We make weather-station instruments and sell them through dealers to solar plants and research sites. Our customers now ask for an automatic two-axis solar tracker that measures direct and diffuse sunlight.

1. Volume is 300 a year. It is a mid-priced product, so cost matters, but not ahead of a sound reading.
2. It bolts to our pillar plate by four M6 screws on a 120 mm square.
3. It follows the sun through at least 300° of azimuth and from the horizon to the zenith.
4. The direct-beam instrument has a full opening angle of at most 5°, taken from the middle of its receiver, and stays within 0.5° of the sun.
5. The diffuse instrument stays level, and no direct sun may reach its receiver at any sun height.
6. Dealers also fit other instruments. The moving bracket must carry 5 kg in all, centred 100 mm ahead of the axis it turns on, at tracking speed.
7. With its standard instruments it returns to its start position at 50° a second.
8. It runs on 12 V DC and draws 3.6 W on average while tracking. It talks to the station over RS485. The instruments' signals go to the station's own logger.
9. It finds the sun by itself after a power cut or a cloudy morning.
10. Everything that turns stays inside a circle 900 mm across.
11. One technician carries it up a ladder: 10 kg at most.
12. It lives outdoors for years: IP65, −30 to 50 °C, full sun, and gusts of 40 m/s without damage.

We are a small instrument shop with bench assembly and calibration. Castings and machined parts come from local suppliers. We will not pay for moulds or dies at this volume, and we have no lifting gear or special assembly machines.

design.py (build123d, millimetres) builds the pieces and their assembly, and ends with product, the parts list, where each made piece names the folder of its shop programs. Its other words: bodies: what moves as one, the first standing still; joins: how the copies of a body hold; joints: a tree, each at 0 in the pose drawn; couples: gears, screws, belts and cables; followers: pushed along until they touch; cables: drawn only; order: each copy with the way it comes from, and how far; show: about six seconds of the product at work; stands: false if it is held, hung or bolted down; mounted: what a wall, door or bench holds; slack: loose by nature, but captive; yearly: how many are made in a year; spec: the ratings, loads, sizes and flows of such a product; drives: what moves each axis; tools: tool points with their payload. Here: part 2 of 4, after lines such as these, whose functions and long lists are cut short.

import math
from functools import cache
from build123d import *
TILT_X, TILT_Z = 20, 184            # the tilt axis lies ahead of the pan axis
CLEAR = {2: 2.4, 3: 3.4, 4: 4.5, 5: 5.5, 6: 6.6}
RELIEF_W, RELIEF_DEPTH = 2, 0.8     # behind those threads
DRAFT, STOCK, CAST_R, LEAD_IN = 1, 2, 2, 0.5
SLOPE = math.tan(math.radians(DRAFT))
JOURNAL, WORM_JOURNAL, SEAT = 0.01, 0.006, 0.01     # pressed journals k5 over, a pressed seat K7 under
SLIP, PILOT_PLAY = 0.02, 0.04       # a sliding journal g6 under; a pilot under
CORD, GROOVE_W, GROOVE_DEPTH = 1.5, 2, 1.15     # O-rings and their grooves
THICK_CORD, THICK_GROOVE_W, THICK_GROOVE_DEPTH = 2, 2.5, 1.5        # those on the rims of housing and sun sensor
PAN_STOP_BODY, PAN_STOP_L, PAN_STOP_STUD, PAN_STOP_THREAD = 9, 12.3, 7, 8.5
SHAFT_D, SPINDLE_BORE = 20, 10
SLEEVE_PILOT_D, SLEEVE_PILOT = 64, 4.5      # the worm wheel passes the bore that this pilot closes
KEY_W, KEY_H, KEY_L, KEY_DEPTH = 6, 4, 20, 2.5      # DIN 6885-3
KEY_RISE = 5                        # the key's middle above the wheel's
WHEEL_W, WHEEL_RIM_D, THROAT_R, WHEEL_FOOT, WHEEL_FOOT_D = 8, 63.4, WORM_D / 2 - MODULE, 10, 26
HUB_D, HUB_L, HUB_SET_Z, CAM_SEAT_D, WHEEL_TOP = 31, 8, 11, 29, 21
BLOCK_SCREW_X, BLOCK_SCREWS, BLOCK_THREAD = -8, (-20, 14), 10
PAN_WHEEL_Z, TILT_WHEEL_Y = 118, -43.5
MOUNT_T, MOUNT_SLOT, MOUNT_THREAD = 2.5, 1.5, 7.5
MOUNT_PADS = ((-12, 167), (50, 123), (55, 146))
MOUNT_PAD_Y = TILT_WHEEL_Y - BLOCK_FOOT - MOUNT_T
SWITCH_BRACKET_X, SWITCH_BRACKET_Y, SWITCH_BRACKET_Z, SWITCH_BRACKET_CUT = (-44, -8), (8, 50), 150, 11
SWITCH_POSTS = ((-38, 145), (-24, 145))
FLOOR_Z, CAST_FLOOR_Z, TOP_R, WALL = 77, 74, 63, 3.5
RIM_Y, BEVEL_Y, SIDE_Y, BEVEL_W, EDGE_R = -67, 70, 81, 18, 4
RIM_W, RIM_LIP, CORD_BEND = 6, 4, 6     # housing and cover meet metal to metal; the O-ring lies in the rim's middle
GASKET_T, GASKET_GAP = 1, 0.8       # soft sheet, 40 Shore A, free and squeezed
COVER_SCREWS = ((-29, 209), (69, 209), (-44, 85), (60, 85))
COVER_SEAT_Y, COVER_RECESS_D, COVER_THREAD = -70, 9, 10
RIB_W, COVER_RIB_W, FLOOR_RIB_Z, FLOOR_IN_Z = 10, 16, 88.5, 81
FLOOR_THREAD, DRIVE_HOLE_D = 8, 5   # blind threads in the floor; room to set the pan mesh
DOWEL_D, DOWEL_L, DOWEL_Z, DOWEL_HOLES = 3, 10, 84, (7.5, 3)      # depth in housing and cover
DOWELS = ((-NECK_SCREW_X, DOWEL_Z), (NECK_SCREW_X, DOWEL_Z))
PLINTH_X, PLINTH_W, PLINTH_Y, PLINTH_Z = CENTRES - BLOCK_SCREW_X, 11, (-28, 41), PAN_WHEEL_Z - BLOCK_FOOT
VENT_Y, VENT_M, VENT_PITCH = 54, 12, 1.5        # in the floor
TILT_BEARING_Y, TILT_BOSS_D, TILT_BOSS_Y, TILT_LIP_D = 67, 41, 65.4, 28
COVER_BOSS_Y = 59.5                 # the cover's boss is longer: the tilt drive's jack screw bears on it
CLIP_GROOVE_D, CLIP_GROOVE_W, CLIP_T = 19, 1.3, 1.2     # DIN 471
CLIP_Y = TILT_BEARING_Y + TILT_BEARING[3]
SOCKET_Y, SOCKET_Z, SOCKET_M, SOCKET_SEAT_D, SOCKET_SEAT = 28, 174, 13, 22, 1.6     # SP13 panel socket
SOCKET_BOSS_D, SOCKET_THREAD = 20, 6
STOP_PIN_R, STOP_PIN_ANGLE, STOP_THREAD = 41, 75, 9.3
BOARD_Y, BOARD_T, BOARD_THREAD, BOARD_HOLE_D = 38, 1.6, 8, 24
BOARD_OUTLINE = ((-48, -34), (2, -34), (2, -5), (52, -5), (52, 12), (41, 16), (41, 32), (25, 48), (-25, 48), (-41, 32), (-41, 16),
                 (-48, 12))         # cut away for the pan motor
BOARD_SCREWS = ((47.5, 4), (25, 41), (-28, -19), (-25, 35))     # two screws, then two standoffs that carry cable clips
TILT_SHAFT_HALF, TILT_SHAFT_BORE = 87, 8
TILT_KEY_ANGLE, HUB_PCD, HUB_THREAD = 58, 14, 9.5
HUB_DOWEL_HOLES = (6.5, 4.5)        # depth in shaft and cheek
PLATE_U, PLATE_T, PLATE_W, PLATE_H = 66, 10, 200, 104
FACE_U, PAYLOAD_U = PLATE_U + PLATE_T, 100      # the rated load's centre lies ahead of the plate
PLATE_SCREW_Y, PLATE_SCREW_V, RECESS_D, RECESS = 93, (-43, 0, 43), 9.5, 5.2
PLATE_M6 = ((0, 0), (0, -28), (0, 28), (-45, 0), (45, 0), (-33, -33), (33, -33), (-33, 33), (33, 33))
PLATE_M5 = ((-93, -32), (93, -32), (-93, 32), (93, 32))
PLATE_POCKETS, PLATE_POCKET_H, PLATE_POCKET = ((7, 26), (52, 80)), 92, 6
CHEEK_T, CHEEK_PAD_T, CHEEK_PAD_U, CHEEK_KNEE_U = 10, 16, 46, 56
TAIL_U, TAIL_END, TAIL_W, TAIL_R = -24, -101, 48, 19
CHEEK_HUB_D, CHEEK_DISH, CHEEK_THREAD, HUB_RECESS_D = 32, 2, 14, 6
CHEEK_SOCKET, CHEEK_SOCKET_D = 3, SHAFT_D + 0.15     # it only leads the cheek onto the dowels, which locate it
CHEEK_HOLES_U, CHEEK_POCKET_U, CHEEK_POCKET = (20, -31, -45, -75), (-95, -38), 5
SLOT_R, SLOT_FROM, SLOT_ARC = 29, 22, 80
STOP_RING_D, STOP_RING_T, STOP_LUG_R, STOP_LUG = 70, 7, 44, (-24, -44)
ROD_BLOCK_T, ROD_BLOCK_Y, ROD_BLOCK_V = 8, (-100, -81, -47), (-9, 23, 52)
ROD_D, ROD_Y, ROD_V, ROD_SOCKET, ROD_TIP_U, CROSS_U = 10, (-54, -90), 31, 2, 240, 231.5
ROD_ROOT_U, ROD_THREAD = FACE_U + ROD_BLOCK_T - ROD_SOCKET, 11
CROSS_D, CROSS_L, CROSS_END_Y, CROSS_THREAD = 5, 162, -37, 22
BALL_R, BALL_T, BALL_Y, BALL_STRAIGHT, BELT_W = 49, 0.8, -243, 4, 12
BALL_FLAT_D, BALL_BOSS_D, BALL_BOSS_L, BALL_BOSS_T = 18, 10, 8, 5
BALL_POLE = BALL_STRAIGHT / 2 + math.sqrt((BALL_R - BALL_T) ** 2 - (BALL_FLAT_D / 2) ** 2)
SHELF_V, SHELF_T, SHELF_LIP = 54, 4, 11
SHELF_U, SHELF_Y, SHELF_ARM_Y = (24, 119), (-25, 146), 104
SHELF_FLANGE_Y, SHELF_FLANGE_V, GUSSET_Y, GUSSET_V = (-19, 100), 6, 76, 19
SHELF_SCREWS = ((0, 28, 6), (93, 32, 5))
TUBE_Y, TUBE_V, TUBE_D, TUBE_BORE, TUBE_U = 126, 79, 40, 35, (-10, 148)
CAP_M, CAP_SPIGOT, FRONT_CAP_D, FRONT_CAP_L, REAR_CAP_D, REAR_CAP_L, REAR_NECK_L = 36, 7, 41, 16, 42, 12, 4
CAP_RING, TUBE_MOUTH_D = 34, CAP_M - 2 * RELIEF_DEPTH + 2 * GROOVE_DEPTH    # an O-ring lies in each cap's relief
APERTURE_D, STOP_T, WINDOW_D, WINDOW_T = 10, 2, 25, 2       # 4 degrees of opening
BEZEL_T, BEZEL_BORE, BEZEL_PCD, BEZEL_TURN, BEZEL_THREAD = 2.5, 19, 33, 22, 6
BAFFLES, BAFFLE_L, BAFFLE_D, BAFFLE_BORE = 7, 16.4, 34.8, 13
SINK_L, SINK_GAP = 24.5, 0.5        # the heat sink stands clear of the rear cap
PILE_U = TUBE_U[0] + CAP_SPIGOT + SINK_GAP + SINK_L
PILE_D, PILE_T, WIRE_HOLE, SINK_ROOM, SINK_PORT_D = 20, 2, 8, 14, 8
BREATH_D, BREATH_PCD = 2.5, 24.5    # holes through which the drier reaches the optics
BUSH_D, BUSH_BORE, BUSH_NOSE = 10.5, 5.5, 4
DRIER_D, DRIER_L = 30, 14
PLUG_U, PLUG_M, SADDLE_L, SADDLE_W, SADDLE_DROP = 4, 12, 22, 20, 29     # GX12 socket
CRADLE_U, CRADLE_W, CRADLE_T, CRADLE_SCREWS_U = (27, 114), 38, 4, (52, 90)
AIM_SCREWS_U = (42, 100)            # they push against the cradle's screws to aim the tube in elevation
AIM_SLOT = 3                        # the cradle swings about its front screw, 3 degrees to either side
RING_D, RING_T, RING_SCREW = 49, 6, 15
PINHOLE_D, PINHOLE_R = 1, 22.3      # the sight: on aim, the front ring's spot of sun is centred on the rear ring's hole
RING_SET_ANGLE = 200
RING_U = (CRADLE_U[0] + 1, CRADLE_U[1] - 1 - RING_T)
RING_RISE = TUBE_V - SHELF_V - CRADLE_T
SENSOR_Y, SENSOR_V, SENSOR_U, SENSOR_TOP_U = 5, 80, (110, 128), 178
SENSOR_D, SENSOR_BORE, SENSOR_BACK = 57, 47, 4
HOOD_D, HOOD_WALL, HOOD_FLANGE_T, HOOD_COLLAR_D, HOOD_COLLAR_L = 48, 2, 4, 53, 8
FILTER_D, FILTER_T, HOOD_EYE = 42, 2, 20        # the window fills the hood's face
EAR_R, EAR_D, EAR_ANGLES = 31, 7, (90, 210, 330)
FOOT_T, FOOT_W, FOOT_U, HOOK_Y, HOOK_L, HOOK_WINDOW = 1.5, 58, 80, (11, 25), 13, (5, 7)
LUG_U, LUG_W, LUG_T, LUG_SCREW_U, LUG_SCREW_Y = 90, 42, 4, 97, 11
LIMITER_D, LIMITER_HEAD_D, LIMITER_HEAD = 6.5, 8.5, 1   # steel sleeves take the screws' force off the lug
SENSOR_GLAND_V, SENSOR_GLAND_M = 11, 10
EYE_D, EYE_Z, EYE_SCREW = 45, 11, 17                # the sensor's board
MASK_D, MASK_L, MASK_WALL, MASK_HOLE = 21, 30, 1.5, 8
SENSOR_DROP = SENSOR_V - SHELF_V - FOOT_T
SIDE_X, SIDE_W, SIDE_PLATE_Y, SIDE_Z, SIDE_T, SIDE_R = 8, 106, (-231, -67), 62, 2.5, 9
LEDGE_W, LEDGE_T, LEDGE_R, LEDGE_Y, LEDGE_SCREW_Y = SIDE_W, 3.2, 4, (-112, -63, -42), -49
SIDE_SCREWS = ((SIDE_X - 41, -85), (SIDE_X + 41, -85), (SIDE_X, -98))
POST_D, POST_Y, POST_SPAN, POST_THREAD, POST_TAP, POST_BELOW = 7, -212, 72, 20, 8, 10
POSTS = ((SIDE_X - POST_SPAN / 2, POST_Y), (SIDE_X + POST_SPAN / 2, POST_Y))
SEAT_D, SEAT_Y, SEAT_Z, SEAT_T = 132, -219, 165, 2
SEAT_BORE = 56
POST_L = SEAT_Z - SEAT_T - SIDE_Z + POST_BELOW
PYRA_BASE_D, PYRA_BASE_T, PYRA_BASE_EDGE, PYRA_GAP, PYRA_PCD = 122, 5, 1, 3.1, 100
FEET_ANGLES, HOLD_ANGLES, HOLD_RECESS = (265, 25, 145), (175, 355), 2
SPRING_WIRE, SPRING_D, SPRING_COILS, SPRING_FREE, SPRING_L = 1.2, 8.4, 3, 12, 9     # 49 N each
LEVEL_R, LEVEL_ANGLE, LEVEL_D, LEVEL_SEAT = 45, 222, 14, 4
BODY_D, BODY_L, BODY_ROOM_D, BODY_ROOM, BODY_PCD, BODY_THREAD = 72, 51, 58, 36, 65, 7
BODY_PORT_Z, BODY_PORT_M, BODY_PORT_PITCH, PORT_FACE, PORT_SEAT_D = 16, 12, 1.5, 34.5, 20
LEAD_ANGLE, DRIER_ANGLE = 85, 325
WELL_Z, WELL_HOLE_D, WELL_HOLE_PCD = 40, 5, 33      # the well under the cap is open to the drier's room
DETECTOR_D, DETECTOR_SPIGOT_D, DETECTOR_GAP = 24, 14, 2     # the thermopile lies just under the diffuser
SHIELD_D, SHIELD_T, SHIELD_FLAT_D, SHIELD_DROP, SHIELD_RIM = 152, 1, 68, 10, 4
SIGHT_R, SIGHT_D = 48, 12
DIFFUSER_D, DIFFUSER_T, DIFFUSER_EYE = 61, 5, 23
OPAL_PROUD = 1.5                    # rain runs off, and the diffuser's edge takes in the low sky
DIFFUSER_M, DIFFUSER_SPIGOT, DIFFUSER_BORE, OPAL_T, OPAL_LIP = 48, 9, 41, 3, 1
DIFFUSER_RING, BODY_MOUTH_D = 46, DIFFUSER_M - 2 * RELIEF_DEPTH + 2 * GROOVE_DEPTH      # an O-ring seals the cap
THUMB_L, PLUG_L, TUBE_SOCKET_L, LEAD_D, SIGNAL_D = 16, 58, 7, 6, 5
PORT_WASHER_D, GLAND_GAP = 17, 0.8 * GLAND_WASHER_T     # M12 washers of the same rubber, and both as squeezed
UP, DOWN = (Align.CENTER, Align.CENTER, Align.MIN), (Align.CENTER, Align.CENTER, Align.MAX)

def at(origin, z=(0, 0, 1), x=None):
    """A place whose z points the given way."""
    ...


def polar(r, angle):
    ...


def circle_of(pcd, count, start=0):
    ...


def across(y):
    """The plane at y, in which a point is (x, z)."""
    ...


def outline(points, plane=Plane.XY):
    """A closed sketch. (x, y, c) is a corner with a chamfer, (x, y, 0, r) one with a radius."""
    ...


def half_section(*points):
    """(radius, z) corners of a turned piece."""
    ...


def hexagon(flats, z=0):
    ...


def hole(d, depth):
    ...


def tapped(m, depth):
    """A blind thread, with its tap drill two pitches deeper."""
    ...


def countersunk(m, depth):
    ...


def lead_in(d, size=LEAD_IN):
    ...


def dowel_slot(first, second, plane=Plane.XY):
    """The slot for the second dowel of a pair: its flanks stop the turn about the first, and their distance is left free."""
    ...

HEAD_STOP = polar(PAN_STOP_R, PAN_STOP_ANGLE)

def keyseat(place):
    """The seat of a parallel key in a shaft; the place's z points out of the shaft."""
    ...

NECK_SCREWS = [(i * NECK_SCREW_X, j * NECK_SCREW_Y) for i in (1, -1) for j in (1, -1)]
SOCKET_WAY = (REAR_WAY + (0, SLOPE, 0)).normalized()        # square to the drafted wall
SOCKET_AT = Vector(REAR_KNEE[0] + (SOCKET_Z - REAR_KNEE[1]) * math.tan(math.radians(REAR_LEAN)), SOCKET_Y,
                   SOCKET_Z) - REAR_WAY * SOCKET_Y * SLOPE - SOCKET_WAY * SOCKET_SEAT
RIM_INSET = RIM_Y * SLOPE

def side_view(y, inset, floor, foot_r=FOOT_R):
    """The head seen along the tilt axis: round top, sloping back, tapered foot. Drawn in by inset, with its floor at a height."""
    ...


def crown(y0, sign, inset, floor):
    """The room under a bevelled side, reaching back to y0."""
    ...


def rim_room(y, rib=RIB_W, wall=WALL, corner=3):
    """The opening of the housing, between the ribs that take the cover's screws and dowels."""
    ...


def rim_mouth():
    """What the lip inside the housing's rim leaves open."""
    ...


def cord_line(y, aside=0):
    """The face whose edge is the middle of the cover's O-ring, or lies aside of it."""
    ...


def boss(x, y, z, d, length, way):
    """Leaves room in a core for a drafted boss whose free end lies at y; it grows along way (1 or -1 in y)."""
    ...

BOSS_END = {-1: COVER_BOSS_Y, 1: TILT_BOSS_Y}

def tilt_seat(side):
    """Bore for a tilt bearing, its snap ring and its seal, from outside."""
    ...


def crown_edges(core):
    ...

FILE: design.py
def knuckle_edges(core):
    """Where a core's drafted walls meet its bevel."""
    edges_of = lambda low, high: [e for f in core.faces() if low <= abs(f.normal_at().Y) < high for e in f.edges()]
    bevel = edges_of(0.5, 0.95)
    return [e for e in edges_of(0, 0.1) if e in bevel]


def cored_seat(side, mode=Mode.ADD):
    """The core's pin through a bearing boss; it ends in a print outside."""
    with Locations(at((TILT_X, side * (BOSS_END[side] - 0.5), TILT_Z), (0, side, 0))):
        Cone(TILT_LIP_D / 2 - 1.5, TILT_LIP_D / 2 - 2.5, SIDE_Y - BOSS_END[side] + 9, align=UP, mode=mode)


BOARD_POSTS = [(TILT_X + x, TILT_Z + z) for x, z in BOARD_SCREWS]


@cache
def housing_skin():
    start, far = RIM_Y - STOCK, BEVEL_Y * SLOPE
    with BuildPart() as skin:
        loft([side_view(y, d, CAST_FLOOR_Z + d) for y, d in ((start, start * SLOPE), (BEVEL_Y, far), (SIDE_Y, far + BEVEL_W))],
             ruled=True)
        fillet(skin.edges().filter_by(lambda e: e.bounding_box().min.Y > BEVEL_Y - 1 and e.bounding_box().size.Y < 0.1), EDGE_R)
    return skin.part


@cache
def housing_core():
    start, far, top = RIM_Y - STOCK, BEVEL_Y * SLOPE, PLINTH_Z + STOCK
    with BuildPart() as core:
        extrude(rim_room(start), SIDE_Y - start, dir=(0, 1, 0), taper=DRAFT)
        add(crown(start - 1, 1, far, CAST_FLOOR_Z + far), mode=Mode.INTERSECT)
        fillet(crown_edges(core), CAST_R)
        boss(TILT_X, TILT_BOSS_Y, TILT_Z, TILT_BOSS_D, SIDE_Y - TILT_BOSS_Y, 1)
        for y, posts in ((BOARD_Y, BOARD_POSTS), (SWITCH_BRACKET_Y[1], SWITCH_POSTS)):
            for x, z in posts:
                boss(x, y - STOCK, z, 8, SIDE_Y - y, 1)
        with BuildSketch(across(PLINTH_Y[0])):      # plinth of the pan drive
            with Locations((PLINTH_X, (top + FLOOR_IN_Z - 1) / 2)):
                Rectangle(PLINTH_W, top + 1 - FLOOR_IN_Z)
            with Locations((PLINTH_X, FLOOR_RIB_Z)):    # it runs into the corner rib
                Rectangle(COVER_SCREWS[3][0] - PLINTH_X, FLOOR_RIB_Z + 1 - FLOOR_IN_Z, align=(Align.MIN, Align.MAX))
        extrude(amount=SIDE_Y - PLINTH_Y[0], dir=(0, 1, 0), taper=-DRAFT, mode=Mode.SUBTRACT)
        fillet([e for e in crown_edges(core) if e.is_closed], CAST_R)
        add(rim_mouth(), mode=Mode.INTERSECT)
        with Locations(at(SOCKET_AT - SOCKET_WAY * SOCKET_THREAD, SOCKET_WAY)):
            Cone(SOCKET_BOSS_D / 2, SOCKET_BOSS_D / 2 + 2, SOCKET_THREAD, align=UP, mode=Mode.SUBTRACT)
        cored_seat(1)
    return core.part


PAN_DRIVE_SCREWS = [(PLINTH_X, z) for z in BLOCK_SCREWS]
LEDGE_SCREWS = [(x, LEDGE_SCREW_Y) for x, _ in DOWELS]


def make_housing():
    with BuildPart() as housing:
        add(housing_skin())
        add(housing_core(), mode=Mode.SUBTRACT)
        split(bisect_by=across(RIM_Y), keep=Keep.BOTTOM)
        split(bisect_by=Plane.XY.offset(FLOOR_Z), keep=Keep.TOP)
        tilt_seat(1)
        with Locations(*[at((x, RIM_Y, z), (0, -1, 0)) for x, z in COVER_SCREWS]):
            tapped(4, COVER_THREAD)
        with Locations(*[at((x, RIM_Y, z), (0, -1, 0)) for x, z in DOWELS]):
            hole(DOWEL_D, DOWEL_HOLES[0])
        groove = cord_line(RIM_Y, -THICK_GROOVE_W / 2) - cord_line(RIM_Y, THICK_GROOVE_W / 2)
        extrude(groove, THICK_GROOVE_DEPTH, dir=(0, 1, 0), mode=Mode.SUBTRACT)
        with Locations(*[at((x, BOARD_Y, z), (0, -1, 0)) for x, z in BOARD_POSTS],
                       *[at((x, SWITCH_BRACKET_Y[1], z), (0, -1, 0)) for x, z in SWITCH_POSTS]):
            Cylinder(5, 2 * STOCK, align=UP, mode=Mode.SUBTRACT)
            tapped(3, BOARD_THREAD)
        with Locations((PLINTH_X, PLINTH_Y[1], PLINTH_Z)):
            Box(2 * PLINTH_W, PLINTH_Y[1] - PLINTH_Y[0] + 1, 2 * STOCK, align=(Align.CENTER, Align.MAX, Align.MIN),
                mode=Mode.SUBTRACT)
        with Locations(at((0, 0, FLOOR_Z), (0, 0, -1), (1, 0, 0))):
            hole(SLEEVE_PILOT_D, PLINTH_Z - FLOOR_Z)
            lead_in(SLEEVE_PILOT_D)
            with Locations(*[(x, -y) for x, y in NECK_SCREWS + LEDGE_SCREWS]):
                tapped(4, FLOOR_THREAD)
            with Locations(*[(x, -y) for x, y in PAN_DRIVE_SCREWS]):
                hole(DRIVE_HOLE_D, PLINTH_Z - FLOOR_Z)
            with Locations((HEAD_STOP[0], -HEAD_STOP[1])):
                tapped(5, PAN_STOP_THREAD)
            with Locations((0, -VENT_Y)):
                hole(VENT_M, FLOOR_RIB_Z - FLOOR_Z)
        with Locations(at(SOCKET_AT, SOCKET_WAY)):
            Cylinder(SOCKET_SEAT_D / 2, STOCK, align=UP, mode=Mode.SUBTRACT)
            hole(SOCKET_M, SOCKET_THREAD + 1)
    return housing.part


STOP_PIN = (TILT_X + polar(STOP_PIN_R, STOP_PIN_ANGLE)[0], TILT_Z + polar(STOP_PIN_R, STOP_PIN_ANGLE)[1])
COVER_DOWEL = (DOWELS[1][0], RIM_Y, DOWEL_Z)        # the one under the tilt axis locates the cover


@cache
def cover_skin():
    with BuildPart() as skin:
        rows = ((RIM_Y + STOCK, -0.1), (-BEVEL_Y, 0.1), (-SIDE_Y, BEVEL_W))
        loft([side_view(y, RIM_INSET + d, FLOOR_Z + d) for y, d in rows], ruled=True)
        fillet(skin.edges().filter_by(lambda e: e.bounding_box().max.Y < 1 - BEVEL_Y and e.bounding_box().size.Y < 0.1), EDGE_R)
    return skin.part


@cache
def cover_core():
    start = RIM_Y + STOCK
    with BuildPart() as core:
        extrude(rim_room(start, COVER_RIB_W, RIM_W, CAST_R), SIDE_Y + start, dir=(0, -1, 0), taper=DRAFT)
        add(crown(start + 1, -1, RIM_INSET, FLOOR_Z), mode=Mode.INTERSECT)
        boss(TILT_X, -COVER_BOSS_Y, TILT_Z, TILT_BOSS_D, SIDE_Y - COVER_BOSS_Y, -1)
        for x, z in MOUNT_PADS:
            boss(x, MOUNT_PAD_Y + STOCK, z, 11, SIDE_Y + MOUNT_PAD_Y + STOCK, -1)
        fillet(crown_edges(core), CAST_R)
        fillet(knuckle_edges(core), CAST_R)
        boss(STOP_PIN[0], MOUNT_PAD_Y + STOCK, STOP_PIN[1], 11, SIDE_Y + MOUNT_PAD_Y + STOCK, -1)
    return core.part


@cache
def cover_boss():
    """The end of the bearing boss, which stands proud of the rim."""
    length = -RIM_Y - STOCK - COVER_BOSS_Y
    with BuildPart() as end:
        with Locations(at((TILT_X, -COVER_BOSS_Y, TILT_Z), (0, -1, 0))):
            Cone(TILT_BOSS_D / 2, TILT_BOSS_D / 2 + 2 * SLOPE * length, length, align=UP)
    return end.part


def make_side_cover():
    with BuildPart() as cover:
        add([cover_skin(), cover_boss()])
        add(cover_core(), mode=Mode.SUBTRACT)
        with BuildSketch(across(RIM_Y)):            # the rim is faced
            with Locations((TILT_X, TILT_Z)):
                Circle(3 * TOP_R)
                Circle(TILT_BOSS_D / 2 + 2, mode=Mode.SUBTRACT)
        extrude(amount=2 * STOCK, dir=(0, 1, 0), mode=Mode.SUBTRACT)
        tilt_seat(-1)
        with Locations(*[at((x, COVER_SEAT_Y, z), (0, -1, 0)) for x, z in COVER_SCREWS]):
            Cylinder(COVER_RECESS_D / 2, SIDE_Y + COVER_SEAT_Y, align=UP, mode=Mode.SUBTRACT)
            hole(CLEAR[4], RIM_Y - COVER_SEAT_Y)
        with Locations(at(COVER_DOWEL, (0, 1, 0))):
            hole(DOWEL_D, DOWEL_HOLES[1])
        extrude(dowel_slot(*DOWELS[::-1], across(RIM_Y)), DOWEL_HOLES[1], mode=Mode.SUBTRACT)
        with Locations(*[at((x, MOUNT_PAD_Y, z), (0, 1, 0)) for x, z in MOUNT_PADS]):
            Cylinder(7, 2 * STOCK, align=UP, mode=Mode.SUBTRACT)
            tapped(4, MOUNT_THREAD)
        with Locations(at((STOP_PIN[0], -SIDE_Y, STOP_PIN[1]), (0, -1, 0))):
            tapped(5, STOP_THREAD)
    return cover.part


def make_control_board():
    with BuildPart() as board:
        extrude(outline(BOARD_OUTLINE), BOARD_T)
        with Locations((0, 0, BOARD_T)):
            hole(BOARD_HOLE_D, BOARD_T)     # room for the tilt shaft
            with Locations(*BOARD_SCREWS):
                hole(3.2, BOARD_T)
    return board.part


# ================================================================ tilt shaft and bracket
HUB_SCREWS, HUB_DOWELS = circle_of(HUB_PCD, 3), [polar(HUB_PCD / 2, angle) for angle in (60, -60)]
# Circlips lie on both sides of the near bearing, which locates the shaft, and on both sides of the wheel.
CLIP_FACES = ((-CLIP_Y, -1), (-TILT_BEARING_Y, 1), (TILT_WHEEL_Y - WHEEL_FOOT, -1), (TILT_WHEEL_Y + WHEEL_TOP, 1))
CLIP_GROOVES = [min(y, y + side * CLIP_GROOVE_W) for y, side in CLIP_FACES]
TILT_KEY = at((0, 0, TILT_WHEEL_Y + KEY_RISE), (*polar(1, -TILT_KEY_ANGLE), 0), (0, 0, 1))


def make_tilt_shaft():
    """The near bearing is pressed on; the wheel and the far bearing slide."""
    r, far, groove = (SHAFT_D + JOURNAL) / 2, (SHAFT_D - SLIP) / 2, CLIP_GROOVE_D / 2
    bore, end = TILT_SHAFT_BORE / 2, TILT_SHAFT_HALF
    grooves = [p for z, before, after in zip(CLIP_GROOVES, (r, r, far, far), (r, far, far, far))
               for p in ((before, z), (groove, z), (groove, z + CLIP_GROOVE_W), (after, z + CLIP_GROOVE_W))]
    with BuildPart() as shaft:
        revolve(half_section((bore, -end), (r, -end, LEAD_IN), *grooves, (far, end, LEAD_IN), (bore, end)), Axis.Z)
        extrude(keyseat(TILT_KEY), KEY_H, mode=Mode.SUBTRACT)
        with Locations(*[at((x, y, side * end), (0, 0, side)) for x, y in HUB_SCREWS for side in (1, -1)]):
            tapped(3, HUB_THREAD)
        with Locations(*[at((x, y, side * end), (0, 0, side)) for x, y in HUB_DOWELS for side in (1, -1)]):
            hole(DOWEL_D, HUB_DOWEL_HOLES[0])
    return shaft.part


def make_cheek():
    """The outer face lies on z = 0; x points to the sun."""
    half = [(PLATE_U, PLATE_H / 2), (CHEEK_KNEE_U, PLATE_H / 2, 0, 20), (TAIL_U, TAIL_W / 2, 0, 30),
            (TAIL_END, TAIL_W / 2, 0, TAIL_R)]
    with BuildPart() as cheek:
        extrude(outline(half + [(p[0], -p[1], *p[2:]) for p in half[::-1]]), CHEEK_PAD_T)
        with BuildSketch(Plane.XY.offset(CHEEK_T)):     # a pad for the plate's screws and the hub stay standing
            with Locations((CHEEK_PAD_U, 0)):
                Rectangle(PLATE_W, PLATE_W, align=(Align.MAX, Align.CENTER))
            Circle(CHEEK_HUB_D / 2 - 0.1, mode=Mode.SUBTRACT)
        extrude(amount=CHEEK_PAD_T, mode=Mode.SUBTRACT)
        with BuildSketch(Plane.XY.offset(CHEEK_T)):
            with Locations((sum(CHEEK_POCKET_U) / 2, 0)):
                RectangleRounded(CHEEK_POCKET_U[1] - CHEEK_POCKET_U[0], TAIL_W - 12, TAIL_R - 6)
        extrude(amount=-CHEEK_POCKET, mode=Mode.SUBTRACT)
        with Locations((0, 0, CHEEK_PAD_T)):
            hole(CHEEK_SOCKET_D, CHEEK_SOCKET)
            lead_in(CHEEK_SOCKET_D, 0.3)
            with Locations(HUB_DOWELS[0]):      # this hole and the slot carry the shaft's torque
                hole(DOWEL_D, CHEEK_SOCKET + HUB_DOWEL_HOLES[1])
        extrude(dowel_slot(*HUB_DOWELS, Plane.XY.offset(CHEEK_PAD_T - CHEEK_SOCKET)), -HUB_DOWEL_HOLES[1], mode=Mode.SUBTRACT)
        with Locations(at((0, 0, 0), (0, 0, -1), (1, 0, 0))):
            hole(CHEEK_HUB_D, CHEEK_DISH)
            with Locations(*HUB_SCREWS):
                hole(HUB_RECESS_D, RECESS)
                hole(CLEAR[3], CHEEK_PAD_T)
            with Locations(*[(u, 0) for u in CHEEK_HOLES_U]):
                hole(4, CHEEK_T)
        with Locations(*[at((PLATE_U, v, PLATE_W / 2 - PLATE_SCREW_Y), (1, 0, 0)) for v in PLATE_SCREW_V]):
            tapped(5, CHEEK_THREAD)
    return cheek.part


def make_slotted_cheek():
    with BuildPart() as cheek:
        add(make_cheek())
        with BuildSketch():     # the stop ring is set and clamped through this slot
            with BuildLine(mode=Mode.PRIVATE):
                arc = CenterArc((0, 0), SLOT_R, -SLOT_FROM, SLOT_ARC)
            SlotArc(arc, CLEAR[5])
        extrude(amount=CHEEK_T, mode=Mode.SUBTRACT)
    return cheek.part


def make_stop_ring():
    with BuildPart() as ring:
        with BuildSketch() as disc:
            Circle(STOP_RING_D / 2)
            # the lug meets the stop screw past the zenith
            add(outline([(0, 0), *[(*polar(STOP_LUG_R, -a), 0, 1.5) for a in STOP_LUG]]))
            fillet(disc.vertices().filter_by(lambda v: abs(math.hypot(v.X, v.Y) - STOP_RING_D / 2) < 0.01 and v.Y > 1), 3.2)
            Circle(CHEEK_HUB_D / 2, mode=Mode.SUBTRACT)
            with Locations(polar(SLOT_R, -SLOT_FROM)):
                Circle(2.5, mode=Mode.SUBTRACT)
        extrude(amount=STOP_RING_T)
    return ring.part


PLATE_SCREWS = [(side * PLATE_SCREW_Y, v) for side in (1, -1) for v in PLATE_SCREW_V]
BLOCK_BOLTS = PLATE_SCREWS[4:]


def make_bracket_plate():
    """x runs along the tilt axis, y is v, z points to the sun."""
    with BuildPart() as plate:
        Box(PLATE_W, PLATE_H, PLATE_T, align=UP)
        with BuildSketch():
            for a, b in PLATE_POCKETS:
                with Locations(((a + b) / 2, 0), (-(a + b) / 2, 0)):
                    RectangleRounded(b - a, PLATE_POCKET_H, 6.5)
        extrude(amount=PLATE_POCKET, mode=Mode.SUBTRACT)
        with Locations((0, 0, PLATE_T)):
            with Locations(*PLATE_SCREWS):
                hole(RECESS_D, RECESS)
                hole(CLEAR[5], PLATE_T)
            with Locations(*PLATE_M6):
                hole(6, PLATE_T)
            with Locations(*PLATE_M5):
                hole(5, PLATE_T)
    return plate.part


# ================================================================ shading arm
ROD_SEATS = [(y, ROD_V) for y in ROD_Y]


def make_rod_block():
    (y0, y1, y2), (v0, v1, v2) = ROD_BLOCK_Y, ROD_BLOCK_V
    with BuildPart() as block:
        extrude(outline([(y0, v0), (y1, v0), (y1, v1, 0, 3.2), (y2, v1), (y2, v2), (y0, v2)]), ROD_BLOCK_T)
        with Locations((0, 0, ROD_BLOCK_T)):
            with Locations(*BLOCK_BOLTS):
                hole(RECESS_D, RECESS)
                hole(CLEAR[5], ROD_BLOCK_T)
            with Locations(*ROD_SEATS):
                hole(ROD_D + 0.1, ROD_SOCKET)
        with Locations(*[at((y, v, 0), (0, 0, -1)) for y, v in ROD_SEATS]):
            countersunk(5, ROD_BLOCK_T)
    return block.part


ROD_L, ROD_CROSS = ROD_TIP_U - ROD_ROOT_U, CROSS_U - ROD_ROOT_U


def make_arm_rod():
    with BuildPart() as rod:
        revolve(half_section((0, 0), (ROD_D / 2, 0, 0.3), (ROD_D / 2, ROD_L, LEAD_IN), (0, ROD_L)), Axis.Z)
        with Locations(at((0, 0, 0), (0, 0, -1))):
            tapped(5, ROD_THREAD)
        with Locations((0, 0, ROD_L)):
            hole(4, ROD_L - ROD_CROSS)
        with Locations(at((ROD_D / 2, 0, ROD_CROSS), (1, 0, 0))):
            hole(CROSS_D + 0.1, ROD_D)
    return rod.part


def make_cross_rod():
    with BuildPart() as rod:
        revolve(half_section((0, 0), (CROSS_D / 2, 0, LEAD_IN), (CROSS_D / 2, CROSS_L, LEAD_IN), (0, CROSS_L)), Axis.Z)
    return rod.part


def ball_mandrel(belt):
    """The inside of a ball half, (radius, depth) from its pole: a flat, the sphere, then the rim."""
    r, equator = BALL_R - BALL_T, BALL_POLE - BALL_STRAIGHT / 2
    if not belt:
        return [(BALL_FLAT_D / 2, 0), (r, equator), (r, BALL_POLE + BELT_W / 2 - 2)]
    step = BALL_POLE - BELT_W / 2
    return [(BALL_FLAT_D / 2, 0), (math.sqrt(r * r - (equator - step + 1) ** 2), step - 1), (BALL_R + 0.05, step + 1),
            (BALL_R + 0.05, step + BELT_W)]


def ball_half(belt, centre_hole):
    points = ball_mandrel(belt)
    with BuildPart() as half:
        with BuildSketch(Plane.XZ):
            with BuildLine():
                Line((centre_hole / 2, 0), points[0])
                RadiusArc(points[0], points[1], BALL_T - BALL_R)
                Polyline(points[1:])
                skin = [(r + BALL_T, z - (0.2 if belt and k == 1 else 0)) for k, (r, z) in enumerate(points[1:])]
                pole = (points[0][0] + 0.1, -BALL_T)
                Polyline(points[-1], *skin[::-1])
                RadiusArc(skin[0], pole, BALL_R)
                Polyline(pole, (centre_hole / 2, -BALL_T), (centre_hole / 2, 0))
            make_face()
        revolve(axis=Axis.Z)
    return half.part


def make_inner_ball_half():
    return ball_half(False, BALL_BOSS_D + 0.1)


def make_outer_ball_half():
    return ball_half(True, 0)


def make_ball_boss():
    with BuildPart() as boss_:
        revolve(half_section((CROSS_D / 2, -BALL_BOSS_L), (BALL_BOSS_D / 2, -BALL_BOSS_L, LEAD_IN), (BALL_BOSS_D / 2, 0),
                             (BALL_FLAT_D / 2 - 1, 0), (BALL_FLAT_D / 2 - 1, BALL_BOSS_T, LEAD_IN), (CROSS_D / 2, BALL_BOSS_T)),
                Axis.Z)
    return boss_.part


# ================================================================ shelf and pyrheliometer
@cache
def shelf_casting():
    """x is u, y runs along the tilt axis, the finished top face lies on z = 0."""
    (rear, front), (near, far), back = SHELF_U, SHELF_Y, FACE_U - 1.5 * STOCK
    deck = [(back, near), (front, near), (front, far), (rear, far), (rear, SHELF_ARM_Y), (back, SHELF_ARM_Y)]
    rib = lambda u0, u1, y0, y1: outline([(u0, y0), (u1, y0), (u1, y1), (u0, y1)], Plane.XY.offset(STOCK))
    with BuildPart() as casting:
        extrude(outline(deck, Plane.XY.offset(STOCK)), SHELF_T + STOCK, dir=(0, 0, -1), taper=1.5 * DRAFT)
        extrude(rib(front - SHELF_T - 0.4, front, near, far), SHELF_LIP + STOCK, dir=(0, 0, -1), taper=1.5 * DRAFT)
        extrude(rib(rear, rear + SHELF_T + 0.4, SHELF_ARM_Y, far), SHELF_LIP + STOCK, dir=(0, 0, -1), taper=1.5 * DRAFT)
        extrude(rib(back, FACE_U + SHELF_T + 2, *SHELF_FLANGE_Y), SHELF_V - SHELF_FLANGE_V + STOCK, dir=(0, 0, -1),
                taper=1.5 * DRAFT)
        gusset = extrude(rib(FACE_U, front - 1, GUSSET_Y - 2.7, GUSSET_Y + 2.7), SHELF_V - GUSSET_V + STOCK, dir=(0, 0, -1),
                         taper=1.5 * DRAFT, mode=Mode.PRIVATE)
        slope = outline([(FACE_U, 0), (FACE_U, GUSSET_V - SHELF_V), (FACE_U + SHELF_T, GUSSET_V - SHELF_V),
                         (front - SHELF_T, 1 - SHELF_LIP), (front, 0)], across(GUSSET_Y))
        add(gusset & extrude(slope, SHELF_T, both=True, mode=Mode.PRIVATE))
        roots = casting.edges().filter_by_position(Axis.Z, -SHELF_T - 0.01, -SHELF_T + 0.01).filter_by(lambda e: e.length > 15)
        fillet([e for e in roots if rear + 1 < e.center().X < front - 1 and near + 1 < e.center().Y < far - 1
                and abs(e.center().Y - SHELF_ARM_Y) > 1], CAST_R)
    return casting.part


CRADLE_SCREWS, AIM_SCREWS = [[(u, TUBE_Y) for u in pair] for pair in (CRADLE_SCREWS_U, AIM_SCREWS_U)]

SENSOR_SCREWS = [(LUG_SCREW_U, SENSOR_Y + side * LUG_SCREW_Y) for side in (1, -1)]
SHELF_SEAT_D = 14


def make_shelf():
    with BuildPart() as shelf:
        add(shelf_casting())
        split(bisect_by=Plane.XY, keep=Keep.BOTTOM)
        with Locations((FACE_U, SHELF_ARM_Y - 1, 0)):
            Box(2 * STOCK, PLATE_W, SHELF_V, align=Align.MAX, mode=Mode.SUBTRACT)
        with BuildSketch():
            with Locations(CRADLE_SCREWS[0]):
                SlotCenterToCenter(AIM_SLOT, CLEAR[4], rotation=90)
            with Locations(CRADLE_SCREWS[1]):
                Circle(CLEAR[4] / 2)
        extrude(amount=-SHELF_T, mode=Mode.SUBTRACT)
        with Locations(*SENSOR_SCREWS, *AIM_SCREWS):
            hole(4, SHELF_T)
        for y, v, m in SHELF_SCREWS:
            with Locations(at((FACE_U + SHELF_T, y, v - SHELF_V), (1, 0, 0))):
                Cylinder(SHELF_SEAT_D / 2, STOCK, align=UP, mode=Mode.SUBTRACT)
                hole(CLEAR[m], SHELF_T)
    return shelf.part


RING_SCREWS = [(u + RING_T / 2, side * RING_SCREW) for u in RING_U for side in (1, -1)]


def make_cradle_plate():
    with BuildPart() as plate:
        with BuildSketch():
            with Locations((sum(CRADLE_U) / 2, 0)):
                RectangleRounded(CRADLE_U[1] - CRADLE_U[0] + 3, CRADLE_W + 2, 2)
        extrude(amount=CRADLE_T)
        with Locations(*[(u, 0, CRADLE_T) for u in CRADLE_SCREWS_U]):
            hole(4, CRADLE_T)
        with Locations(*[at((u, y, 0), (0, 0, -1)) for u, y in RING_SCREWS]):
            countersunk(3, CRADLE_T)
    return plate.part


RING_SET = Rot(0, 0, RING_SET_ANGLE) * at((RING_D / 2, 0, RING_T / 2), (1, 0, 0))


def make_cradle_ring():
    with BuildPart() as ring:
        with BuildSketch() as disc:
            Circle(RING_D / 2)
            Rectangle(CRADLE_W, RING_RISE, align=(Align.CENTER, Align.MAX))
            split(bisect_by=Plane.XZ.offset(RING_RISE), keep=Keep.BOTTOM)
            fillet(disc.vertices().filter_by(lambda v: abs(v.X) > CRADLE_W / 2 - 0.1 and 1 - RING_RISE < v.Y < -1), 5)
            Circle(TUBE_D / 2 + 0.05, mode=Mode.SUBTRACT)
            with Locations((PINHOLE_R, 0)):
                Circle(PINHOLE_D / 2, mode=Mode.SUBTRACT)
        extrude(amount=RING_T)
        with Locations(*[at((side * RING_SCREW, -RING_RISE, RING_T / 2), (0, -1, 0)) for side in (1, -1)]):
            hole(3, RING_RISE / 2)
        with Locations(RING_SET):
            hole(3, RING_D / 4)
    return ring.part


TUBE_L, TUBE_THREAD = TUBE_U[1] - TUBE_U[0], CAP_SPIGOT + 0.5


def make_tube():
    r, bore, thread, mouth = TUBE_D / 2, TUBE_BORE / 2, CAP_M / 2, TUBE_MOUTH_D / 2
    end = [(bore, TUBE_THREAD), (thread, TUBE_THREAD), (thread, RELIEF_W), (mouth, RELIEF_W), (mouth, 0, LEAD_IN), (r, 0, 0.3)]
    with BuildPart() as tube:
        revolve(half_section(*end, *[(p[0], TUBE_L - p[1], *p[2:]) for p in end[::-1]]), Axis.Z)
        with Locations(at((0, -r, PLUG_U - TUBE_U[0]), (0, -1, 0))):
            hole(BUSH_D, r / 2)
    return tube.part


def spigot(m, length, relief=RELIEF_W):
    """A fine male thread below z = 0, with its relief, from the tip to the shoulder."""
    return (m / 2, -length, 0.7), (m / 2, -relief), (m / 2 - RELIEF_DEPTH, -relief), (m / 2 - RELIEF_DEPTH, 0)


BEZEL_SCREWS = circle_of(BEZEL_PCD, 4, BEZEL_TURN)


def make_front_cap():
    r, seat, room = FRONT_CAP_D / 2, FRONT_CAP_L - WINDOW_T, 13.5
    with BuildPart() as cap:
        revolve(half_section((room, -CAP_SPIGOT), *spigot(CAP_M, CAP_SPIGOT), (r, 0, 0.3), (r, FRONT_CAP_L, 0.3),
                             (WINDOW_D / 2 + 0.05, FRONT_CAP_L), (WINDOW_D / 2 + 0.05, seat), (APERTURE_D / 2, seat),
                             (APERTURE_D / 2, seat - STOP_T), (room, seat - STOP_T)), Axis.Z)
        with Locations(*[(x, y, FRONT_CAP_L) for x, y in BEZEL_SCREWS]):
            tapped(2, BEZEL_THREAD)
    return cap.part


def make_bezel_gasket():
    with BuildPart() as gasket:
        with BuildSketch():
            Circle(FRONT_CAP_D / 2 - 0.2)
            Circle(BEZEL_BORE / 2 + 0.5, mode=Mode.SUBTRACT)
            with Locations(*BEZEL_SCREWS):
                Circle(CLEAR[2] / 2, mode=Mode.SUBTRACT)
            for k in range(len(BEZEL_SCREWS)):      # slots give the rubber room, so that four small screws squeeze it
                with BuildLine(mode=Mode.PRIVATE):
                    arc = CenterArc((0, 0), BEZEL_PCD / 2 - 0.5, BEZEL_TURN + 90 * k + 18, 54)
                SlotArc(arc, 4, mode=Mode.SUBTRACT)
        extrude(amount=GASKET_T)
    return gasket.part


def make_bezel():
    with BuildPart() as bezel:
        revolve(half_section((BEZEL_BORE / 2, 0), (FRONT_CAP_D / 2, 0), (FRONT_CAP_D / 2, BEZEL_T, LEAD_IN),
                             (BEZEL_BORE / 2, BEZEL_T, LEAD_IN)), Axis.Z)
        with Locations(*[(x, y, BEZEL_T) for x, y in BEZEL_SCREWS]):
            countersunk(2, BEZEL_T)
    return bezel.part


def make_rear_cap():
    r, pocket = REAR_CAP_D / 2, DRIER_D / 2 + 0.1      # the heat sink's rim shuts the drier in
    with BuildPart() as cap:
        revolve(half_section((pocket, -CAP_SPIGOT, LEAD_IN), *spigot(CAP_M, CAP_SPIGOT), (TUBE_D / 2, 0, 0.3),
                             (TUBE_D / 2, REAR_NECK_L), (r, REAR_NECK_L, 0.3), (r, REAR_CAP_L, 0.8),
                             (0, REAR_CAP_L), (0, DRIER_L - CAP_SPIGOT), (pocket, DRIER_L - CAP_SPIGOT)), Axis.Z)
    return cap.part


def make_baffle():
    r = BAFFLE_D / 2
    with BuildPart() as baffle:
        revolve(half_section((BAFFLE_BORE / 2, 0), (r, 0, 0.3), (r, BAFFLE_L, 0.3), (r - 1.4, BAFFLE_L), (r - 1.4, 1.2),
                             (BAFFLE_BORE / 2, 1.2, 0.8)), Axis.Z)
    return baffle.part


SINK_PORT_Z, SINK_BREATHS = PLUG_U - PILE_U + SINK_L, circle_of(BREATH_PCD, 3, 90)


def make_heat_sink():
    r, pile, room = BAFFLE_D / 2, PILE_D / 2 + 0.05, SINK_ROOM
    with BuildPart() as sink:
        revolve(half_section((room, 0), (r, 0, 0.3), (r, SINK_L, 0.3), (pile, SINK_L), (pile, SINK_L - PILE_T),
                             (WIRE_HOLE / 2, SINK_L - PILE_T), (WIRE_HOLE / 2, room, LEAD_IN), (room, room)), Axis.Z)
        with Locations(at((0, -r, SINK_PORT_Z), (0, -1, 0))):
            hole(SINK_PORT_D, r / 2)
        with Locations(*[(x, y, SINK_L) for x, y in SINK_BREATHS]):
            hole(BREATH_D, SINK_L)
    return sink.part


BUSH_L = SADDLE_DROP + GLAND_GAP - TUBE_SOCKET_L - BAFFLE_D / 2 - 0.2


def make_port_bush():
    """It pins the heat sink to the tube, so that the optics stay put when the drier is changed, and guards the lead."""
    bore, nose, r = BUSH_BORE / 2, SINK_PORT_D / 2 - 0.03, BUSH_D / 2 - 0.03
    with BuildPart() as bush:
        revolve(half_section((bore, -BUSH_NOSE, 0.3), (nose, -BUSH_NOSE, LEAD_IN), (nose, 0), (r, 0, 0.3), (r, BUSH_L),
                             (bore, BUSH_L)), Axis.Z)
    return bush.part


def make_plug_saddle():
    """The tube's axis lies on z."""
    with BuildPart() as saddle:
        with BuildSketch():
            with Locations((0, -SADDLE_DROP)):
                Rectangle(SADDLE_W, SADDLE_DROP, align=(Align.CENTER, Align.MIN))
            split(bisect_by=Plane.XZ.offset(TUBE_D / 2 - 2.4), keep=Keep.TOP)
            Circle(TUBE_D / 2, mode=Mode.SUBTRACT)
        extrude(amount=SADDLE_L / 2, both=True)
        with Locations(at((0, -SADDLE_DROP, 0), (0, -1, 0))):
            hole(PLUG_M, SADDLE_DROP)
    return saddle.part


# ================================================================ sun sensor
EARS = [polar(EAR_R, a) for a in EAR_ANGLES]
EYE_SCREWS = [(EYE_SCREW, 0), (-EYE_SCREW, 0)]
SENSOR_L, HOOD_L = SENSOR_U[1] - SENSOR_U[0], SENSOR_TOP_U - SENSOR_U[1]
HOOD_RING = 50
HOOD_END = FILTER_T + HOOD_WALL


def eared_disc():
    with BuildSketch() as disc:
        Circle(SENSOR_D / 2)
        for angle in EAR_ANGLES:
            with Locations(Rot(0, 0, angle) * Pos(EAR_R - 3, 0)):
                SlotCenterToCenter(6, EAR_D)
        fillet(disc.vertices().filter_by(lambda v: abs(math.hypot(v.X, v.Y) - SENSOR_D / 2) < 0.01 and abs(v.Y) > 1), 2.2)
    return disc.face()


def make_sensor_base():
    """z points to the sun from the back face; the lug lies on the foot at -y."""
    lug, floor, edge = LUG_U - SENSOR_U[0], -SENSOR_DROP, SHELF_U[1] + 2 * FOOT_T + 0.5 - SENSOR_U[0]
    with BuildPart() as base:
        extrude(eared_disc(), SENSOR_L)
        with Locations((0, floor, lug)):
            Box(LUG_W, LUG_T, edge - lug, align=(Align.CENTER, Align.MIN, Align.MIN))
        for x in (-LUG_W / 2 + 1, 0, LUG_W / 2 - 1):    # ribs
            rise = 22 if x else 16
            extrude(outline([(floor + 1, lug + 2), (floor + LUG_T + 3, lug + 2), (floor + rise, 1), (floor + 1, 1)],
                            Plane.YZ.offset(x)), 1, both=True)
        with Locations((0, floor, edge)):               # cut back where it lies on the foot
            Box(SENSOR_D, SENSOR_D, SENSOR_L, align=(Align.CENTER, Align.MAX, Align.MAX), mode=Mode.SUBTRACT)
        with BuildSketch(Plane.XY.offset(SENSOR_BACK)):
            Circle(SENSOR_BORE / 2)
            split(bisect_by=Plane.XZ.offset(SENSOR_DROP - 1.6), keep=Keep.BOTTOM)
        extrude(amount=SENSOR_L, mode=Mode.SUBTRACT)
        with Locations((0, floor + 1, SENSOR_BACK)):    # the flat wall is thicker behind the board
            Box(SENSOR_BORE / 2, SENSOR_BACK - 1, EYE_Z - SENSOR_BACK - 0.5, align=(Align.CENTER, Align.MIN, Align.MIN))
        with Locations(*[(x, y, SENSOR_BACK) for x, y in EYE_SCREWS]):
            Cylinder(3, EYE_Z - SENSOR_BACK, align=UP)
        with Locations(*[(x, y, EYE_Z) for x, y in EYE_SCREWS]):
            hole(1.7, 8)
        with Locations(*[(x, y, SENSOR_L) for x, y in EARS]):
            hole(1.7, 9)
        with BuildSketch(Plane.XY.offset(SENSOR_L)):    # O-ring groove
            Circle((HOOD_RING + THICK_CORD + THICK_GROOVE_W) / 2)
            Circle((HOOD_RING + THICK_CORD - THICK_GROOVE_W) / 2, mode=Mode.SUBTRACT)
        extrude(amount=-THICK_GROOVE_DEPTH, mode=Mode.SUBTRACT)
        with Locations((0, SENSOR_GLAND_V, SENSOR_BACK)):
            hole(SENSOR_GLAND_M + 0.3, SENSOR_BACK)
        with Locations(*[at((side * LUG_SCREW_Y, floor + LUG_T, LUG_SCREW_U - SENSOR_U[0]), (0, 1, 0)) for side in (1, -1)]):
            hole(LIMITER_D + 0.2, LUG_T)
    return base.part


@cache
def hood_blank():
    r, flange, seat, eye = HOOD_D / 2, EAR_R + EAR_D / 2 + 0.5, FILTER_D / 2 + 0.05, HOOD_EYE / 2
    with BuildPart() as blank:
        revolve(half_section((r - HOOD_WALL, 0, LEAD_IN), (flange, 0), (flange, HOOD_FLANGE_T),
                             (HOOD_COLLAR_D / 2, HOOD_FLANGE_T, 0, 1.2), (HOOD_COLLAR_D / 2, HOOD_COLLAR_L, 0, 0.8),
                             (r, HOOD_COLLAR_L), (r, HOOD_L, 0, 2), (seat, HOOD_L), (seat, HOOD_L - FILTER_T),
                             (eye, HOOD_L - FILTER_T), (eye, HOOD_L - HOOD_END), (r - HOOD_WALL, HOOD_L - HOOD_END)), Axis.Z)
    return blank.part


def make_sensor_hood():
    """Opaque black polycarbonate, with a collar that stiffens its flange; light enters by the infrared window in its face."""
    with BuildPart() as hood:
        add(hood_blank())
        extrude(eared_disc(), HOOD_L, mode=Mode.INTERSECT)
        with Locations(*[(x, y, HOOD_FLANGE_T) for x, y in EARS]):
            hole(CLEAR[2], HOOD_FLANGE_T)
    return hood.part


def make_sensor_mask():
    """Throws a spot of sun on the four photodiodes."""
    with BuildPart() as mask:
        with BuildSketch():
            SlotCenterToCenter(2 * EYE_SCREW, 6)
        extrude(amount=2)
        Cylinder(MASK_D / 2, MASK_L, align=UP)
        Cylinder(MASK_D / 2 - MASK_WALL, MASK_L - MASK_WALL, align=UP, mode=Mode.SUBTRACT)
        with Locations((0, 0, MASK_L)):
            hole(MASK_HOLE, MASK_WALL)
        with Locations(*[(x, y, 2) for x, y in EYE_SCREWS]):
            hole(CLEAR[2], 2)
    return mask.part


def make_sensor_board():
    with BuildPart() as board:
        Cylinder(EYE_D / 2, BOARD_T, align=UP)
        with Locations(*[(x, y, BOARD_T) for x, y in EYE_SCREWS]):
            hole(CLEAR[2], BOARD_T)
    return board.part


FOOT_BEND_U = SHELF_U[1] - 0.5      # where the hooks begin to bend


def make_sensor_foot():
    """x is u; it lies on the shelf, and two hooks hang over the shelf's front edge."""
    inner, outer = FOOT_BEND_U + FOOT_T, FOOT_BEND_U + 2 * FOOT_T
    hook = [(FOOT_BEND_U - 4, 0), (inner, 0, 0, FOOT_T), (inner, FOOT_T - HOOK_L), (outer, FOOT_T - HOOK_L),
            (outer, FOOT_T, 0, 2 * FOOT_T), (FOOT_BEND_U - 4, FOOT_T)]
    with BuildPart() as foot:
        extrude(outline([(FOOT_U, -FOOT_W / 2, 0, 1), (FOOT_BEND_U - 1, -FOOT_W / 2), (FOOT_BEND_U - 1, FOOT_W / 2),
                         (FOOT_U, FOOT_W / 2, 0, 1)]), FOOT_T)
        for side in (1, -1):
            extrude(outline(hook, across(side * sum(HOOK_Y) / 2)), (HOOK_Y[1] - HOOK_Y[0]) / 2, both=True)
            with Locations((FOOT_BEND_U - 2, side * sum(HOOK_Y) / 2, FOOT_T)):
                Box(8, *HOOK_WINDOW, align=(Align.MIN, Align.CENTER, Align.MAX), mode=Mode.SUBTRACT)
            with Locations((LUG_SCREW_U, side * LUG_SCREW_Y, FOOT_T)):
                hole(CLEAR[4], FOOT_T)
    return foot.part


# ================================================================ side plate and pyranometer
def make_ledge():
    """A Z of sheet under the housing, which carries the side plate."""
    (tip, web, root), t, low = LEDGE_Y, LEDGE_T, SIDE_Z - LEDGE_T
    section = [(tip, low), (web + t, low, 0, 2 * t), (web + t, FLOOR_Z - t, 0, t), (root, FLOOR_Z - t), (root, FLOOR_Z),
               (web, FLOOR_Z, 0, 2 * t), (web, SIDE_Z, 0, t), (tip, SIDE_Z)]
    with BuildPart() as ledge:
        extrude(outline(section, Plane.YZ.offset(SIDE_X)), LEDGE_W / 2, both=True)
        fillet(ledge.edges().filter_by(Axis.Z).filter_by(lambda e: e.center().Y < tip + 1 or e.center().Y > root - 1), LEDGE_R)
        with Locations(*[(x, y, FLOOR_Z) for x, y in LEDGE_SCREWS], *[(x, y, SIDE_Z) for x, y in SIDE_SCREWS]):
            hole(CLEAR[4], t)
    return ledge.part


def make_side_plate():
    with BuildPart() as plate:
        with BuildSketch():
            with Locations((SIDE_X, sum(SIDE_PLATE_Y) / 2)):
                RectangleRounded(SIDE_W, SIDE_PLATE_Y[1] - SIDE_PLATE_Y[0], SIDE_R)
            with Locations(*SIDE_SCREWS):
                Circle(CLEAR[4] / 2, mode=Mode.SUBTRACT)
            with Locations(*POSTS):
                Circle(CLEAR[6] / 2, mode=Mode.SUBTRACT)
        extrude(amount=SIDE_T)
    return plate.part


def make_post():
    with BuildPart() as post:
        revolve(half_section((0, 0), (3, 0, 0.7), (3, POST_THREAD + 2), (POST_D / 2, POST_THREAD + 2.5), (POST_D / 2, POST_L),
                             (0, POST_L)), Axis.Z)
        with Locations((0, 0, POST_L)):
            tapped(4, POST_TAP)
    return post.part


SEAT_POSTS = [(x - SIDE_X, y - SEAT_Y) for x, y in POSTS]
FEET = [polar(PYRA_PCD / 2, a) for a in FEET_ANGLES]
HOLDS = [polar(PYRA_PCD / 2, a) for a in HOLD_ANGLES]
BODY_SCREWS = circle_of(BODY_PCD, 3, 40)
LEVEL = polar(LEVEL_R, LEVEL_ANGLE)


def make_seat_disc():
    with BuildPart() as disc:
        with BuildSketch():
            Circle(SEAT_D / 2)
            Circle(SEAT_BORE / 2, mode=Mode.SUBTRACT)
            with Locations(*SEAT_POSTS):
                Circle(CLEAR[4] / 2, mode=Mode.SUBTRACT)
            with Locations(*HOLDS):
                Circle(CLEAR[5] / 2, mode=Mode.SUBTRACT)
        extrude(amount=SEAT_T)
    return disc.part


def make_pyranometer_base():
    with BuildPart() as base:
        Cylinder(PYRA_BASE_D / 2, PYRA_BASE_T, align=UP)
        chamfer(base.edges().sort_by(Axis.Z)[-1], PYRA_BASE_EDGE)
        with Locations((0, 0, PYRA_BASE_T)):
            with Locations(*FEET):
                hole(4, PYRA_BASE_T)
            with Locations(*HOLDS):
                hole(RECESS_D + 1, HOLD_RECESS)
                hole(CLEAR[5], PYRA_BASE_T)
            with Locations(LEVEL):
                hole(LEVEL_D + 0.1, LEVEL_SEAT)
        with Locations(*[at((x, y, 0), (0, 0, -1)) for x, y in BODY_SCREWS]):
            countersunk(3, PYRA_BASE_T)
    return base.part


def make_holding_spring():
    """It keeps the base on its three feet while these are set."""
    with BuildPart() as spring:
        Cylinder(SPRING_D / 2, SPRING_L, align=UP)
        Cylinder(SPRING_D / 2 - SPRING_WIRE, SPRING_L, align=UP, mode=Mode.SUBTRACT)
    return spring.part


def body_port(angle):
    return at((*polar(PORT_FACE, angle), BODY_PORT_Z), (*polar(1, angle), 0), (0, 0, 1))


WELL_HOLES = circle_of(WELL_HOLE_PCD, 4)
OPAL_Z = DIFFUSER_T + OPAL_PROUD - OPAL_T
DETECTOR_L = BODY_L + SHIELD_T + OPAL_Z - DETECTOR_GAP - WELL_Z


def make_pyranometer_body():
    r, thread, mouth, end = BODY_D / 2, DIFFUSER_M / 2, BODY_MOUTH_D / 2, BODY_L - DIFFUSER_SPIGOT
    with BuildPart() as body:
        revolve(half_section((BODY_ROOM_D / 2, 0), (r, 0, 0.3), (r, BODY_L, 2.5), (mouth, BODY_L, LEAD_IN),
                             (mouth, BODY_L - RELIEF_W), (thread, BODY_L - RELIEF_W), (thread, end), (thread - 0.5, end),
                             (thread - 0.5, WELL_Z), (DETECTOR_SPIGOT_D / 2, WELL_Z), (DETECTOR_SPIGOT_D / 2, BODY_ROOM),
                             (BODY_ROOM_D / 2, BODY_ROOM)), Axis.Z)
        with Locations(*[(x, y, WELL_Z) for x, y in WELL_HOLES]):
            hole(WELL_HOLE_D, WELL_Z - BODY_ROOM)
        with Locations(*[at((x, y, 0), (0, 0, -1)) for x, y in BODY_SCREWS]):
            tapped(3, BODY_THREAD)
        with Locations(body_port(LEAD_ANGLE), body_port(DRIER_ANGLE)):
            Cylinder(PORT_SEAT_D / 2, STOCK, align=UP, mode=Mode.SUBTRACT)
            hole(BODY_PORT_M, 10)
    return body.part


def make_detector_post():
    """It lifts the thermopile to the diffuser, and ties it to the body's temperature."""
    r, pilot, pile, bore = DETECTOR_D / 2, DETECTOR_SPIGOT_D / 2 - 0.03, PILE_D / 2 + 0.05, WIRE_HOLE / 2
    with BuildPart() as post:
        revolve(half_section((bore, BODY_ROOM - WELL_Z, LEAD_IN), (pilot, BODY_ROOM - WELL_Z, LEAD_IN), (pilot, 0), (r, 0),
                             (r, DETECTOR_L, 0.3), (pile, DETECTOR_L), (pile, DETECTOR_L - PILE_T), (bore, DETECTOR_L - PILE_T)),
                Axis.Z)
    return post.part


SHIELD_SLANT = math.atan2(SHIELD_DROP, (SHIELD_D - SHIELD_FLAT_D) / 2 - SHIELD_T)
SIGHT_WAY = Vector(*polar(math.sin(SHIELD_SLANT), LEVEL_ANGLE), math.cos(SHIELD_SLANT))
SIGHT_AT = Vector(*polar(SIGHT_R, LEVEL_ANGLE), -(SIGHT_R - SHIELD_FLAT_D / 2) * math.tan(SHIELD_SLANT)) + SIGHT_WAY * SHIELD_T
SHIELD_BORE, SHIELD_BEND = DIFFUSER_M + 0.4, 2


def make_shield():
    r, flat, t = SHIELD_D / 2, SHIELD_FLAT_D / 2, SHIELD_T
    lift = t / math.cos(SHIELD_SLANT) - t * math.tan(SHIELD_SLANT)
    with BuildPart() as shield:
        revolve(half_section((SHIELD_BORE / 2, 0), (flat, 0), (r - t, -SHIELD_DROP, 0, SHIELD_BEND),
                             (r - t, -SHIELD_DROP - SHIELD_RIM), (r, -SHIELD_DROP - SHIELD_RIM),
                             (r, lift - SHIELD_DROP, 0, SHIELD_BEND + t), (flat + t * math.tan(SHIELD_SLANT / 2), t),
                             (SHIELD_BORE / 2, t)), Axis.Z)
        with Locations(at(SIGHT_AT + SIGHT_WAY, SIGHT_WAY)):    # the level is read through it
            hole(SIGHT_D, 4)
    return shield.part


def make_diffuser_cap():
    """It clamps the shield, and holds the opal disc through which the sky's light reaches the thermopile."""
    r, bore, t, eye = DIFFUSER_D / 2, DIFFUSER_BORE / 2, DIFFUSER_T, DIFFUSER_EYE / 2 + 0.05
    with BuildPart() as cap:
        revolve(half_section((bore, -DIFFUSER_SPIGOT), *spigot(DIFFUSER_M, DIFFUSER_SPIGOT, RELIEF_W + SHIELD_T), (r, 0),
                             (r, t, 0, 2), (eye, t), (eye, OPAL_Z), (eye - OPAL_LIP, OPAL_Z),
                             (eye - OPAL_LIP, OPAL_Z - OPAL_LIP), (bore, OPAL_Z - OPAL_LIP)), Axis.Z)
    return cap.part


# ================================================================ bought parts
def turned(*points):
    with BuildPart() as part:
        revolve(half_section(*points), Axis.Z)
    return part.part


def screw(m, length, head, key, top):
    with BuildPart() as part:
        revolve(half_section((0, -length), (m / 2, -length, m / 10), *head, (0, top)), Axis.Z)
        extrude(hexagon(key, top), -min(0.55 * m, 0.6 * abs(top) or m), mode=Mode.SUBTRACT)
    return part.part


@cache
def cap_screw(m, length):
    d, key = {2: (3.8, 1.5), 3: (5.5, 2.5), 4: (7, 3), 5: (8.5, 4), 6: (10, 5)}[m]
    return screw(m, length, [(m / 2, 0), (d / 2, 0), (d / 2, m, m / 10)], key, m)


@cache
def button_screw(m, length):
    return screw(m, length, [(m / 2, 0), (0.95 * m, 0), (0.95 * m, 0.1 * m), (0.75 * m, 0.35 * m), (0.4 * m, 0.55 * m)], 0.625 * m,
                 0.55 * m)


@cache
def sunk_screw(m, length):
    return screw(m, length, [(m / 2, -0.62 * m), (1.12 * m, 0)], 0.625 * m, 0)


@cache
def set_screw(m, length):
    return screw(m, length, [(m / 2, 0)], m / 2, 0)


@cache
def pan_screw(m, length):
    d, h = {2.2: (4.2, 1.8), 3: (5.6, 2.4), 4: (8, 3.1)}[m]
    with BuildPart() as part:
        revolve(half_section((0, -length), (m / 2, -length, m / 10), (m / 2, 0), (d / 2, 0), (d / 2, h, 0, h / 2), (0, h)), Axis.Z)
        with Locations((0, 0, h), Pos(0, 0, h) * Rot(0, 0, 90)):
            Box(d / 2, d / 8, h / 2, align=DOWN, mode=Mode.SUBTRACT)
    return part.part


@cache
def hex_bolt(m, length):
    with BuildPart() as part:
        extrude(hexagon(m + 3), 0.7 * m)
        Cylinder(m / 2, length, align=DOWN)
    return part.part


@cache
def nut(m):
    flats, height = {2: (4, 1.6), 3: (5.5, 2.4), 4: (7, 3.2), 5: (8, 4.7), 6: (10, 5.2), 10: (13, 2.5)}[m]
    with BuildPart() as part:
        extrude(hexagon(flats), height)
        Cylinder(m / 2, height, align=UP, mode=Mode.SUBTRACT)
    return part.part


def insert_nut():
    """ISO 7040 M5."""
    return nut(5) + turned((2.5, 4.7), (3.75, 4.7), (3.75, 6.2, 0.5), (2.5, 6.2))


def o_ring(bore, cord=CORD):
    return Torus((bore + cord) / 2, cord / 2)
